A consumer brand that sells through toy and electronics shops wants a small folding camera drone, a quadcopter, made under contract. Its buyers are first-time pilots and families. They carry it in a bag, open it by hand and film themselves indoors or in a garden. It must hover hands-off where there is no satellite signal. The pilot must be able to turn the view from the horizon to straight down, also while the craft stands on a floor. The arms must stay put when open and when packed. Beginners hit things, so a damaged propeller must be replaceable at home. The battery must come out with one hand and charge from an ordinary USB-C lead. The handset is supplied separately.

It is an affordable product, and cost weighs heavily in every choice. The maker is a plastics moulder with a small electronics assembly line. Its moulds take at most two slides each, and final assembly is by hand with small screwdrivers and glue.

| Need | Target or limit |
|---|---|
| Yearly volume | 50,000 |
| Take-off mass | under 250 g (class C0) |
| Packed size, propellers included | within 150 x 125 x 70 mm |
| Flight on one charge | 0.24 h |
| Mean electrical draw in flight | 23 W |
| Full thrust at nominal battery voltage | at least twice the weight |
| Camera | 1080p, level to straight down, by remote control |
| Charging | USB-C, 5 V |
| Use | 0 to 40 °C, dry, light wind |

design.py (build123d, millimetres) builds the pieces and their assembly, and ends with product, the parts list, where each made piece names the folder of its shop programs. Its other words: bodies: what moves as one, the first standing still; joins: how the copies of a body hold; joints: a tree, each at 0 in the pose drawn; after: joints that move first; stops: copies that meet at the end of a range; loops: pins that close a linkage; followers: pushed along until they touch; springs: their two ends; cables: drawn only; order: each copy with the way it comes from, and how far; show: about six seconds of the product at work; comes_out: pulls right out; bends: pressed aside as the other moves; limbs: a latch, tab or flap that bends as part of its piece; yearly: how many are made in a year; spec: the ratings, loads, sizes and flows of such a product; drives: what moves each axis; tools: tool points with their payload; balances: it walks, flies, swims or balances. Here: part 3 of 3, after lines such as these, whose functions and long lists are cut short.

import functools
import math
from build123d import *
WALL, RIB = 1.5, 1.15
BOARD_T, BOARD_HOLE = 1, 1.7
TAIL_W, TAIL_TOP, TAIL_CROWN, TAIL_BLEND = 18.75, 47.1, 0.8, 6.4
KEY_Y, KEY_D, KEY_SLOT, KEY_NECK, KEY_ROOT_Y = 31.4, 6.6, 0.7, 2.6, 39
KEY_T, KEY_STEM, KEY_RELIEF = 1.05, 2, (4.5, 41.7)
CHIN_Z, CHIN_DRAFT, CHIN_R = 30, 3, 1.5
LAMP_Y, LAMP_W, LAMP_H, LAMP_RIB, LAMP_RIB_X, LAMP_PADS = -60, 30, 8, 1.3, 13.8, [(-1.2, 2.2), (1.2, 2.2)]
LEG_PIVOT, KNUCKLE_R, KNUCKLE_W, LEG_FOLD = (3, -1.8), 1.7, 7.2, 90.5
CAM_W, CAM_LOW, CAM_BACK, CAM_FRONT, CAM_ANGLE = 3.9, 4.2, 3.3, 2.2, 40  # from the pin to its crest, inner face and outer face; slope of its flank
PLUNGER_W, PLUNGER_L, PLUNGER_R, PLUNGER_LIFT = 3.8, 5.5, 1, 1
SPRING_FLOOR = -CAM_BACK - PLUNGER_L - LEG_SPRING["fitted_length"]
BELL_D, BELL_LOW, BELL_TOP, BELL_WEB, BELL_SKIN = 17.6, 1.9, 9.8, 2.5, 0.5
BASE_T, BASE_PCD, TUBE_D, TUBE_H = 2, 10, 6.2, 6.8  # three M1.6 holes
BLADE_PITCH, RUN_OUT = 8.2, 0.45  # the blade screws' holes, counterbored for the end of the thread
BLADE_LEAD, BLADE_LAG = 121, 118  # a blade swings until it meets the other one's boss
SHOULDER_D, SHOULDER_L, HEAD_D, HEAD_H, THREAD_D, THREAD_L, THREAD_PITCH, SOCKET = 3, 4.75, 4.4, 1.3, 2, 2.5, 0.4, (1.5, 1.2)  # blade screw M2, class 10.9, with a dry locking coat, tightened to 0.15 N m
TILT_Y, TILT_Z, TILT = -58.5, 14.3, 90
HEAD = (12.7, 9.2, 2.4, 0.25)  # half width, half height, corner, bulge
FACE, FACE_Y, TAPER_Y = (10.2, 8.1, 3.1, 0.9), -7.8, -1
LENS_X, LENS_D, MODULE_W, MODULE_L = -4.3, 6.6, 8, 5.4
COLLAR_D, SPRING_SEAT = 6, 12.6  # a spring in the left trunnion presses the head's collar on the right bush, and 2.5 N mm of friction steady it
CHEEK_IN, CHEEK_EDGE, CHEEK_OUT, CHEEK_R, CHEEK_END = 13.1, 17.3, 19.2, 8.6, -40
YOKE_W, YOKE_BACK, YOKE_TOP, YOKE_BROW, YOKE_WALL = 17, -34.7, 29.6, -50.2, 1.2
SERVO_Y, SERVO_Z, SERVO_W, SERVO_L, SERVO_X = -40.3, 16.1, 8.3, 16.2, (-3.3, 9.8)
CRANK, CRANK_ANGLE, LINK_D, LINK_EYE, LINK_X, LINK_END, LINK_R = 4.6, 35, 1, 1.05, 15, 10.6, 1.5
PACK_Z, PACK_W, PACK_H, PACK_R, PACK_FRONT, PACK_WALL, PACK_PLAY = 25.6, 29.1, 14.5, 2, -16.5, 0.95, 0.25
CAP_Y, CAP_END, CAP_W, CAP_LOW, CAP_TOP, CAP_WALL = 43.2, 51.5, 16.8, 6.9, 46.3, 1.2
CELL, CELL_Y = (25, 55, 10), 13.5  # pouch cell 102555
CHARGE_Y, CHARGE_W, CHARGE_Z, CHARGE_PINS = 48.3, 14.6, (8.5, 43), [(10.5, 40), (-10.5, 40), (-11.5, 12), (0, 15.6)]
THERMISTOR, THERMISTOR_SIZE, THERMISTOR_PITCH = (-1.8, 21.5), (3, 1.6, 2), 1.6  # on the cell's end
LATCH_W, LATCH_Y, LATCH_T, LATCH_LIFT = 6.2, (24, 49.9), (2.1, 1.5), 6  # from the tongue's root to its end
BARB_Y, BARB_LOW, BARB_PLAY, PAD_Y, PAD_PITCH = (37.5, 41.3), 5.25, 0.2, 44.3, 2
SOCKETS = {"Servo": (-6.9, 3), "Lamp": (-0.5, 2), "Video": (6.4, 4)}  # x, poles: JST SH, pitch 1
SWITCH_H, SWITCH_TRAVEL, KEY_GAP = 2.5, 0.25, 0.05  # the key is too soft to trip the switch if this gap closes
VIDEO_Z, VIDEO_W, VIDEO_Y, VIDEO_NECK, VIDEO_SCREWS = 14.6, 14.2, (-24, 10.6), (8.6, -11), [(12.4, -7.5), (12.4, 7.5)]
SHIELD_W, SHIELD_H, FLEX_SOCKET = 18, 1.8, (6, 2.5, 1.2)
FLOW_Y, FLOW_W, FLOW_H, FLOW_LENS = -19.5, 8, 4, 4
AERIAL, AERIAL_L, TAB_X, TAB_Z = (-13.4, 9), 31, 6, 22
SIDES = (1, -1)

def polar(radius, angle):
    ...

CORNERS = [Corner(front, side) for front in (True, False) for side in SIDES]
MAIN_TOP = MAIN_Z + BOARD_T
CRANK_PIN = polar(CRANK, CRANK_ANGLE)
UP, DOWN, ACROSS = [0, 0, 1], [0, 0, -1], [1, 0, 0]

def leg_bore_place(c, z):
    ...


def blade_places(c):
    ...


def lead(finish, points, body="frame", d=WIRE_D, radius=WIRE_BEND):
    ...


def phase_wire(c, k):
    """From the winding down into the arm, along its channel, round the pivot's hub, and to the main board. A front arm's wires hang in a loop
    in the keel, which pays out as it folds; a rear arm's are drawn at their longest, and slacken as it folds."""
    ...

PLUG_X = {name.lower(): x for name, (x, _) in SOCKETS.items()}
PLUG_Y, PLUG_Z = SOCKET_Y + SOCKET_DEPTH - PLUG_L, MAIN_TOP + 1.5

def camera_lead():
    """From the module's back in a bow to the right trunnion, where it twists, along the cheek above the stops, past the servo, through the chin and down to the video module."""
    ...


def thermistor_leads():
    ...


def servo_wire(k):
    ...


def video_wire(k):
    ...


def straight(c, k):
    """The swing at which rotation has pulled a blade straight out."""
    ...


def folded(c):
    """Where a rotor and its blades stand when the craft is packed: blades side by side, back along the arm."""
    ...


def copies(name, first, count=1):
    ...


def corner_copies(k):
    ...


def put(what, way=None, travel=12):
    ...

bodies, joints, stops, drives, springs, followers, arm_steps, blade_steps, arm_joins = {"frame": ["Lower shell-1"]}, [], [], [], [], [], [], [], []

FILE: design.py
for number, corner in enumerate(CORNERS):
    n, name = corner_copies(number), corner.name
    across = list((Rot(0, 0, corner.heading) * Pos(0, 1, 0)).position)
    rear = CORNERS[number % 2 + 2]
    bodies[name + " arm"] = [n["arm"], n["cover"], *n["fixed"], *n["motor_screws"], *n["cover_screws"]]
    bodies[name + " rotor"] = n["turning"] + n["blade_screws"]
    joints.append({"name": name + " fold", "type": "hinge", "on": "frame", "moves": name + " arm", "at": corner.pivot, "axis": [0, 0, corner.hand], "range": [0, corner.fold],
                   "holds_by": [n["detent"], n["arm"]], "after": {**folded(rear), **({rear.name + " fold": rear.fold, **folded(corner)} if corner.front else {})}})
    stops += [{"joint": name + " fold", "at": end, "between": [n["arm"], "Lower shell-1"]} for end in (0, corner.fold)]
    joints.append({"name": name + " rotor", "type": "hinge", "on": name + " arm", "moves": name + " rotor", "at": list(corner.motor.position), "axis": UP})
    # 3500 rpm/V gives 2.7 mN m an ampere. Hover: 0.5 N at 6000 rpm, 4.2 mN m. Full throttle on 3.7 V: 1.1 N at 9000 rpm, 9.5 mN m, 3.7 A;
    # the main board lets it turn no faster, though a full cell could: 1.4 N at 10,000 rpm, 12 mN m, 4.6 A.
    drives.append({"joint": name + " rotor", "by": [n["fixed"][1], n["turning"][0]], "rated": 0.006, "peak": 0.012, "speed": 60000})
    for k, place in enumerate(blade_places(corner)):
        bodies[f"{name} blade {k + 1}"] = [n["blades"][k]]
        joints.append({"name": f"{name} blade {k + 1}", "type": "hinge", "on": name + " rotor", "moves": f"{name} blade {k + 1}", "at": list(place.position), "axis": UP,
                       "range": sorted(straight(corner, k) + corner.hand * swing for swing in (-BLADE_LEAD, BLADE_LAG)), "holds_by": "load",
                       "after": {f"{name} blade {2 - k}": straight(corner, 1 - k)}})
    steps = [put(n["arm"]), put(n["fixed"] + n["turning"], UP), put(n["motor_screws"], DOWN, 20), put(n["cover"], DOWN), put(n["cover_screws"], DOWN)]
    if corner.front:
        bodies[name + " leg"], bodies[name + " plunger"] = [n["leg"], n["pin"], n["spring"]], [n["plunger"]]
        floor, foot = (list(leg_bore_place(corner, z).position) for z in (SPRING_FLOOR, -CAM_BACK - PLUNGER_L))
        joints.append({"name": name + " leg", "type": "hinge", "on": name + " arm", "moves": name + " leg", "at": list(corner.hinge.position), "axis": across,
                       "range": [0, LEG_FOLD], "holds_by": [n["plunger"], n["arm"]], "lifted": True})
        joints.append({"name": name + " plunger", "type": "slide", "on": name + " leg", "moves": name + " plunger", "at": foot, "axis": DOWN, "range": [0, PLUNGER_LIFT]})
        stops += [{"joint": name + " leg", "at": end, "between": [n["leg"], other]} for end, other in ((0, n["arm"]), (LEG_FOLD, n["cover"]))]
        springs.append({"copy": n["spring"], "from": [name + " leg", floor], "to": [name + " plunger", foot]})
        followers.append({"joint": name + " plunger", "between": [n["plunger"], n["arm"]], "toward": -1})
        steps += [{"group": name + " leg", "steps": [put(n["leg"]), put(n["spring"], UP, 26), put(n["plunger"], UP, 14)]}, put(f"@{name} leg", DOWN),
                  put(n["pin"], [corner.hand * v for v in across], 15)]
        arm_joins.append([n["pin"], n["leg"], "press"])
    arm_joins += [*([screw, n["turning"][0], "glue"] for screw in n["blade_screws"]), *([screw, n["fixed"][0], "glue"] for screw in n["motor_screws"])]
    arm_steps += [{"group": name + " arm", "steps": steps}, put(f"@{name} arm", UP, 40)]
    blade_steps += [put(n["blades"][0], UP), put(n["blades"][1], UP), put(n["blade_screws"], UP)]

GREY, DARK, BLACK, WHITE = "#b9b9b7 plastic", "#6c6c6c plastic", "#1d1d1f plastic", "white plastic"
MOTOR = "brushless outrunner motor 1403, 3500 KV, 1S, 4 A, 6 A for 30 s, 9N12P, shaft 2"
SERVO = "hobby servo 2 g, coreless motor, plastic gears 200:1, potentiometer, 4.5 V, 0.02 N m"
CAMERA = "camera module 1920 x 1080, wide-angle lens, 3.3 V, round lead of 0.8 with four cores and a screen"
SWITCH = "tactile switch 4.2 x 3.2 x 2.5, surface mount, 1.6 N"
MOTOR_THREADS = [{"male": False, "d": 1.6, "pitch": 0.35, "from": [*polar(BASE_PCD / 2, a), 0], "to": [*polar(BASE_PCD / 2, a), BASE_T]} for a in (0, 120, 240)]

BELL_THREADS = [{"male": False, "d": THREAD_D, "pitch": THREAD_PITCH, "from": [s * BLADE_PITCH / 2, 0, BELL_TOP - RUN_OUT], "to": [s * BLADE_PITCH / 2, 0, BELL_TOP - BELL_WEB]} for s in SIDES]
MADE = {"Lower shell": ("ABS", GREY), "Top shell": ("ABS", GREY), "Belly cover": ("ABS", GREY), "Battery tunnel": ("ABS", GREY),
        "Front left arm": ("ABS", GREY), "Front right arm": ("ABS", GREY), "Rear left arm": ("ABS", GREY), "Rear right arm": ("ABS", GREY),
        "Arm cover A": ("ABS", GREY), "Arm cover B": ("ABS", GREY), "Leg": ("ABS", GREY), "Battery sleeve": ("ABS", GREY), "Battery cap": ("ABS", GREY),
        "Nose strip": ("PC", "#e4e6e8 plastic"), "Front detent": ("acetal (POM)", WHITE), "Rear detent": ("acetal (POM)", WHITE),
        "Blade CW": ("PA6", BLACK), "Blade CCW": ("PA6", BLACK),
        "Yoke left": ("ABS", DARK), "Yoke right": ("ABS", DARK), "Camera front": ("ABS", "#2c2c2e plastic"), "Camera back": ("ABS", "#2c2c2e plastic"),
        "Faceplate": ("acrylic", "#3c3c3e plastic"), "Tilt link": ("stainless steel 304", "stainless steel"), "Foam frame": ("foam", "black foam"), "Foam lid": ("foam", "black foam"),
        "Blade screw": ("bolt steel 23MnB4", "blackened steel"), "Leg pin": ("cold-heading steel C10C", "blackened steel"),
        "Leg plunger": ("acetal (POM)", WHITE), "Leg spring": ("spring steel", "steel"), "Tilt spring": ("spring steel", "steel"),
        "Main board": ("FR4", "green plastic"), "Lamp board": ("FR4", "green plastic"),
        "Charging board": ("FR4", "green plastic")}
VIDEO_PLUGS = ["Video plug-2", "Camera plug-1"]
SPIN = lambda turns: {c.name + " rotor": -c.hand * 360 * turns for c in CORNERS}
STRAIGHT = {f"{c.name} blade {k + 1}": straight(c, k) for c in CORNERS for k in range(2)}

# Rails. Cell: 3.7 V, 6 A in hover and 16 A peak, through the pack's protection switch and the blade connector to the main board. The protection
# has 3.5 mOhm at most when warm, and opens from 34 A. Motor rail: the cell's voltage behind the main switch, which the power key latches on.
# 4.5 V, 0.8 A: a step-up converter, switched by the same latch and steady down to 2.5 V, for the drives' controllers and gates, the video module, the servo and the lamp.
# 3.3 V, 0.1 A: a regulator on the 4.5 V. USB: 5 V, 0.8 A into the pack's switching charger, which a thermistor on the cell stops when it is cold or hot.
# Each motor: a six-transistor bridge with its own sensorless controller on the main board, 3.7 A at its limit of 9000 rpm, three phase wires through the arm, soldered
# into the board's eyes from above. No brakes or encoders.
# Servo: pulse from the flight controller, three wires. Lamp: low-side switch, two wires. Video module: supply and serial link, four wires.
# Gyro, barometer, radio and power switch sit on the main board.
# Nose camera: a round lead with a plug to the video module. Flow camera: a short flat lead, plugged in before the camera is stuck under that module.
# The aerials are taped to the shell, and a bead of glue relieves each soldered wire; neither tape nor glue is drawn
# There is no stop button: a stop command or a stall shuts the bridges, the power key takes their supply away, and pulling the pack isolates the craft.
cables = [phase_wire(c, k) for c in CORNERS for k in range(3)] + [
    *[servo_wire(k) for k in range(3)],
    *[video_wire(k) for k in range(4)],
    *[lead(colour, [(x, LAMP_Y, CHIN_Z + WALL + z), (x, LAMP_Y + 12, CHIN_Z + WALL + z), (PLUG_X["lamp"] + x / 2.4, -33, PLUG_Z), (PLUG_X["lamp"] + x / 2.4, PLUG_Y, PLUG_Z)])
      for colour, (x, z) in zip(("red plastic", "black plastic"), LAMP_PADS)],
    camera_lead(),
    lead("#b8742a plastic", [(0, y, VIDEO_Z - FLEX_SOCKET[2] / 2) for y in (FLOW_Y + FLOW_W / 2, VIDEO_NECK[1] - FLEX_SOCKET[1] / 2)], d=0.3),
    lead("white plastic", [(*AERIAL, MAIN_TOP), (*AERIAL, MAIN_TOP + 4), (AERIAL[0] + 5, AERIAL[1] - AERIAL_L + 4, MAIN_TOP + 7)]),
    lead("white plastic", [(-VIDEO_W - x, y, VIDEO_Z + BOARD_T / 2) for x, y in ((0, 4), (1.2, 1), (1.2, 4 - AERIAL_L))]),
    *[lead(colour, [(x, CELL_Y + CELL[1] / 2, TAB_Z), (x, CHARGE_Y, TAB_Z)], "battery", 2) for colour, x in (("red plastic", TAB_X), ("black plastic", -TAB_X))],
    *[lead("black plastic", [(x, CELL_Y + CELL[1] / 2 + THERMISTOR_SIZE[1], THERMISTOR[1]), (x, CHARGE_Y, THERMISTOR[1])], "battery", 0.4) for x in thermistor_leads()],
]

product = {
    "name": "Folding brushless camera quadcopter",
    "yearly": 50000,
    "pieces": {
        **{name: {"folder": name.lower().replace(" ", "_"), "material": material, "finish": finish} for name, (material, finish) in MADE.items()},
        "Motor base": {"bought": MOTOR, "material": "aluminium", "finish": "aluminium", "grams": 0.5, "threads": MOTOR_THREADS},
        "Motor stator": {"bought": MOTOR, "material": "electrical steel", "finish": "steel", "grams": 1.9},
        "Motor winding": {"bought": MOTOR, "material": "copper", "finish": "copper", "grams": 1.8},
        "Motor bearing": {"bought": MOTOR, "material": "bearing steel", "finish": "steel", "grams": 0.2},
        "Motor bell": {"bought": MOTOR, "material": "aluminium cap on a steel ring", "finish": "chrome", "grams": 2.7, "threads": BELL_THREADS},
        "Motor magnets": {"bought": MOTOR, "material": "neodymium", "finish": "nickel", "grams": 1.45},
        "Motor shaft": {"bought": MOTOR, "material": "hardened steel", "finish": "steel", "grams": 0.25},
        "Servo case": {"bought": SERVO, "material": "plastic", "finish": BLACK, "grams": 2.1},
        "Servo horn": {"bought": SERVO, "material": "acetal", "finish": WHITE, "grams": 0.1},
        "Camera module": {"bought": CAMERA, "material": "plastic", "finish": BLACK, "grams": 0.9},
        "Camera lens": {"bought": CAMERA, "material": "glass", "finish": "#5a63a0 plastic", "grams": 0.1},
        "Flow camera": {"bought": "optical flow camera module 8 x 8, 3.3 V, flat lead", "material": "plastic", "finish": BLACK, "grams": 0.6},
        "Video module": {"bought": "Wi-Fi video module 2.4 GHz, two camera inputs, 4.5 V 1.5 W", "material": "FR4", "finish": "blue plastic", "grams": 4},
        "Heat sink": {"bought": "heat sink 20 x 20 x 6, self-adhesive", "material": "aluminium", "finish": "black anodised aluminium", "grams": 3.3},
        "Camera plug": {"bought": "JST SH crimp plug, 5 poles, pitch 1, 1 A", "material": "nylon, brass", "finish": WHITE, "grams": 0.05},
        "Power switch": {"bought": SWITCH, "material": "plastic", "finish": "steel", "grams": 0.05},
        "Switch plunger": {"bought": SWITCH, "material": "plastic", "finish": BLACK, "grams": 0.01},
        "Battery plug": {"bought": "blade battery connector, 2 poles, pitch 4, 20 A, right-angle plug", "material": "brass, nylon", "finish": BLACK, "grams": 0.5},
        "Battery socket": {"bought": "blade battery connector, 2 poles, pitch 4, 20 A, upright socket with funnels and floating contacts", "material": "phosphor bronze, nylon", "finish": BLACK, "grams": 0.5},
        "USB socket": {"bought": "USB type C receptacle, surface mount, 5 V 3 A", "material": "steel, nylon", "finish": "steel", "grams": 0.4},
        **{f"{name} {end}": {"bought": f"JST SH {kind}, {poles} poles, pitch 1, 1 A", "material": "nylon, brass", "finish": WHITE, "grams": 0.05}
           for name, (_, poles) in SOCKETS.items() for end, kind in (("socket", "side-entry socket"), ("plug", "crimp plug"))},
        "Cell": {"bought": "lithium polymer pouch cell 102555, 3.7 V, 1500 mAh, 15 C", "material": "foil pouch, lithium polymer", "finish": "silver foil", "grams": 31},
        "Thermistor": {"bought": "NTC bead thermistor 10 k, insulated leads", "material": "epoxy", "finish": BLACK, "grams": 0.03},
        "Pivot screw": {"bought": "TAPPING 1.7x10"},
        "Shell screw": {"bought": "TAPPING 1.7x6"},
        "Cover screw": {"bought": "TAPPING 1.4x4"},
        "Board screw": {"bought": "TAPPING 1.4x4"},
        "Detent screw": {"bought": "TAPPING 1.4x5"},
        "Camera screw": {"bought": "TAPPING 1.4x5"},
        "Yoke screw": {"bought": "TAPPING 1.4x5"},
        "Motor screw": {"bought": "ISO7045 M1.6x4"},
    },
    "bodies": {
        **bodies,
        "camera": ["Camera front-1", "Camera back-1", "Faceplate-1", "Camera module-1", "Camera lens-1", *copies("Camera screw", 0, 2)],
        "servo horn": ["Servo horn-1"],
        "tilt link": ["Tilt link-1"],
        "plunger": ["Switch plunger-1"],
        "battery": ["Battery sleeve-1", "Battery cap-1", "Cell-1", "Thermistor-1", "Charging board-1", "Battery socket-1", "USB socket-1"],
    },
    "joins": [*arm_joins, ["Faceplate-1", "Camera front-1", "glue"], ["Camera lens-1", "Camera module-1", "glue"], ["Servo case-1", "Yoke right-1", "glue"],
              ["Flow camera-1", "Video module-1", "glue"], ["Heat sink-1", "Video module-1", "glue"],
              ["Foam frame-1", "Main board-1", "glue"], ["Foam lid-1", "Foam frame-1", "glue"], ["Battery cap-1", "Battery sleeve-1", "glue"],
              ["Cell-1", "Battery sleeve-1", "glue"], ["Thermistor-1", "Cell-1", "glue"],
              ["Power switch-1", "Main board-1", "solder"], ["Battery plug-1", "Main board-1", "solder"], ["Battery socket-1", "Charging board-1", "solder"],
              ["USB socket-1", "Charging board-1", "solder"],
              *([name + " socket-1", "Main board-1", "solder"] for name in SOCKETS),
              # The plugs are held by their friction locks, and pulled by hand
              *([name + " plug-1", name + " socket-1", "press"] for name in SOCKETS), *([plug, "Video module-1", "press"] for plug in VIDEO_PLUGS)],
    "joints": [
        *joints,
        {"name": "camera tilt", "type": "hinge", "on": "frame", "moves": "camera", "at": [0, TILT_Y, TILT_Z], "axis": ACROSS, "range": [0, TILT]},
        {"name": "servo horn", "type": "hinge", "on": "frame", "moves": "servo horn", "at": [LINK_END, SERVO_Y, SERVO_Z], "axis": ACROSS},
        {"name": "tilt link", "type": "hinge", "on": "camera", "moves": "tilt link", "at": [HEAD[0], TILT_Y + CRANK_PIN[0], TILT_Z + CRANK_PIN[1]], "axis": ACROSS},
        {"name": "switch", "type": "slide", "on": "frame", "moves": "plunger", "at": [0, KEY_Y, MAIN_TOP + 1], "axis": DOWN, "range": [0, SWITCH_TRAVEL]},
        {"name": "battery", "type": "slide", "on": "frame", "moves": "battery", "at": [0, CELL_Y, PACK_Z], "axis": [0, 1, 0], "range": [0, 66], "comes_out": True, "after": {"latch": LATCH_LIFT}},
    ],
    "loops": [{"between": ["tilt link", "servo horn"], "at": [LINK_END + 1.2, SERVO_Y + CRANK_PIN[0], SERVO_Z + CRANK_PIN[1]], "axis": ACROSS}],
    "limbs": [
        {"name": "latch", "of": "Battery sleeve-1", "box": [[-LATCH_W / 2 - 0.2, LATCH_Y[0], BARB_LOW - 0.3], [LATCH_W / 2 + 0.2, LATCH_Y[1] + 0.3, CAP_LOW + LATCH_T[0] + 0.3]],
         "at": [0, LATCH_Y[0], CAP_LOW + LATCH_T[0] / 2], "axis": ACROSS, "range": [0, LATCH_LIFT]},
        {"name": "power key", "of": "Top shell-1", "box": [[-KEY_D / 2 - 0.05, KEY_Y - KEY_D / 2 - 0.05, MAIN_TOP], [KEY_D / 2 + 0.05, KEY_ROOT_Y - 0.5, TAIL_TOP + 0.3]],
         "at": [0, KEY_ROOT_Y - 0.5, TAIL_TOP - KEY_T / 2], "axis": ACROSS, "range": [0, 2.5]},
    ],
    "followers": [*followers, {"joint": "switch", "between": ["Switch plunger-1", "power key"], "toward": -1}],
    "springs": [*springs, {"copy": "Tilt spring-1", "from": ["camera", [SPRING_SEAT, TILT_Y, TILT_Z]], "to": ["frame", [CHEEK_OUT - YOKE_WALL, TILT_Y, TILT_Z]]}],
    "bends": [[corner_copies(k)["detent"], corner_copies(k)["arm"]] for k in range(4)],
    "stops": [*stops, {"joint": "battery", "at": 0, "between": ["Battery sleeve-1", "Battery tunnel-1"]},
              *({"joint": "camera tilt", "at": end, "between": ["Camera back-1", "Yoke right-1"]} for end in (0, TILT))],
    "drives": [*drives, {"joint": "camera tilt", "by": ["Servo case-1", "Servo horn-1"], "rated": 0.007, "peak": 0.02, "speed": 60}],
    "tools": [{"on": "Camera front-1", "at": [LENS_X, TILT_Y + FACE_Y, TILT_Z], "payload_kg": 0}],
    "balances": True,
    "cables": cables,
    "order": [
        put("Lower shell-1"),
        {"group": "camera head", "steps": [put("Camera front-1"), put(["Camera module-1", "Camera lens-1"], (0, 1, 0)), put("Camera back-1", (0, 1, 0)),
                                           put(copies("Camera screw", 0, 2), (0, 1, 0)), put("Faceplate-1", (0, -1, 0))]},
        {"group": "camera unit", "steps": [put("Yoke right-1"), put("@camera head", ACROSS, 30), put(["Servo case-1", "Servo horn-1"], ACROSS, 25),
                                           put("Tilt link-1", ACROSS), put("Tilt spring-1", ACROSS), put("Yoke left-1", ACROSS, 25), put("Yoke screw-1", (-1, 0, 0), 25)]},
        put("@camera unit", DOWN, 30), put(copies("Shell screw", 6, 2), DOWN, 30),
        {"group": "video", "steps": [put("Video module-1"), put(["Flow camera-1", "Heat sink-1"], DOWN), put("Video plug-2", (0, -1, 0), 5)]},
        put("@video", UP, 35), put(copies("Board screw", 4, 2), UP, 30), put("Camera plug-1", (0, -1, 0), 5),
        put("Belly cover-1", DOWN), put(copies("Cover screw", 8, 2), DOWN),
        *arm_steps, put(["Front detent-1", "Rear detent-1"], UP, 35), put(copies("Detent screw", 0, 4), UP, 30),
        put("Battery tunnel-1", UP, 35), put(copies("Shell screw", 2, 4), DOWN),
        {"group": "main board", "steps": [put("Main board-1"), put(["Power switch-1", "Switch plunger-1"], UP), put("Battery plug-1", UP),
                                          put([name + " socket-1" for name in SOCKETS], UP), put("Foam frame-1", UP), put("Foam lid-1", UP)]},
        put("@main board", UP), put(copies("Board screw", 0, 4), UP), put([name + " plug-1" for name in SOCKETS], (0, -1, 0), 5),
        put("Lamp board-1", UP), put("Nose strip-1", UP),
        put("Top shell-1", UP, 40), put(copies("Pivot screw", 0, 4) + copies("Shell screw", 0, 2), DOWN, 15),
        *blade_steps,
        {"group": "battery", "steps": [put("Battery sleeve-1"), put("Cell-1", (0, 1, 0.002), 62), put("Thermistor-1", (0, 1, 0)),
                                       {"group": "charger", "steps": [put("Charging board-1"), put("Battery socket-1", (0, -1, 0)), put("USB socket-1", (0, -1, 0))]},
                                       put("@charger", (0, 1, 0)), put("Battery cap-1", (0, 1, 0))]},
        put("@battery", (0, 1, 0), 70),
    ],
    "show": [
        {"move": {"power key": 2.5}, "seconds": 0.3}, {"move": {"power key": 0}, "light": True, "seconds": 0.2},
        {"move": {**SPIN(1), **STRAIGHT}, "seconds": 1},
        {"move": {**SPIN(5), "camera tilt": TILT}, "seconds": 1.5, "steady": True},
        {"move": {**SPIN(8), "camera tilt": 0}, "seconds": 1.5, "steady": True},
        {"move": {joint: value + SPIN(9).get(joint, 0) for c in CORNERS for joint, value in folded(c).items()}, "seconds": 1},
        {"move": {c.name + " leg": 90 for c in CORNERS if c.front}, "seconds": 0.6},
        {"move": {c.name + " fold": c.fold for c in CORNERS if not c.front}, "seconds": 1},
        {"move": {c.name + " fold": c.fold for c in CORNERS if c.front}, "seconds": 1},
    ],
    "spec": {"grams": 198, "size": [None, None, 58], "volts": 3.7, "watts": 23, "run_hours": 0.24,
             "loads": [{"on": base, "newtons": 1.4, "way": UP} for base in copies("Motor base", 0, 4)]},  # what a full cell could give without the speed limit
}
product["pieces"]["Front detent"]["flexible"] = product["pieces"]["Rear detent"]["flexible"] = True
product["pieces"]["Blade screw"]["threads"] = [{"male": True, "d": THREAD_D, "pitch": THREAD_PITCH, "from": [0, 0, 0], "to": [0, 0, -THREAD_L]}]
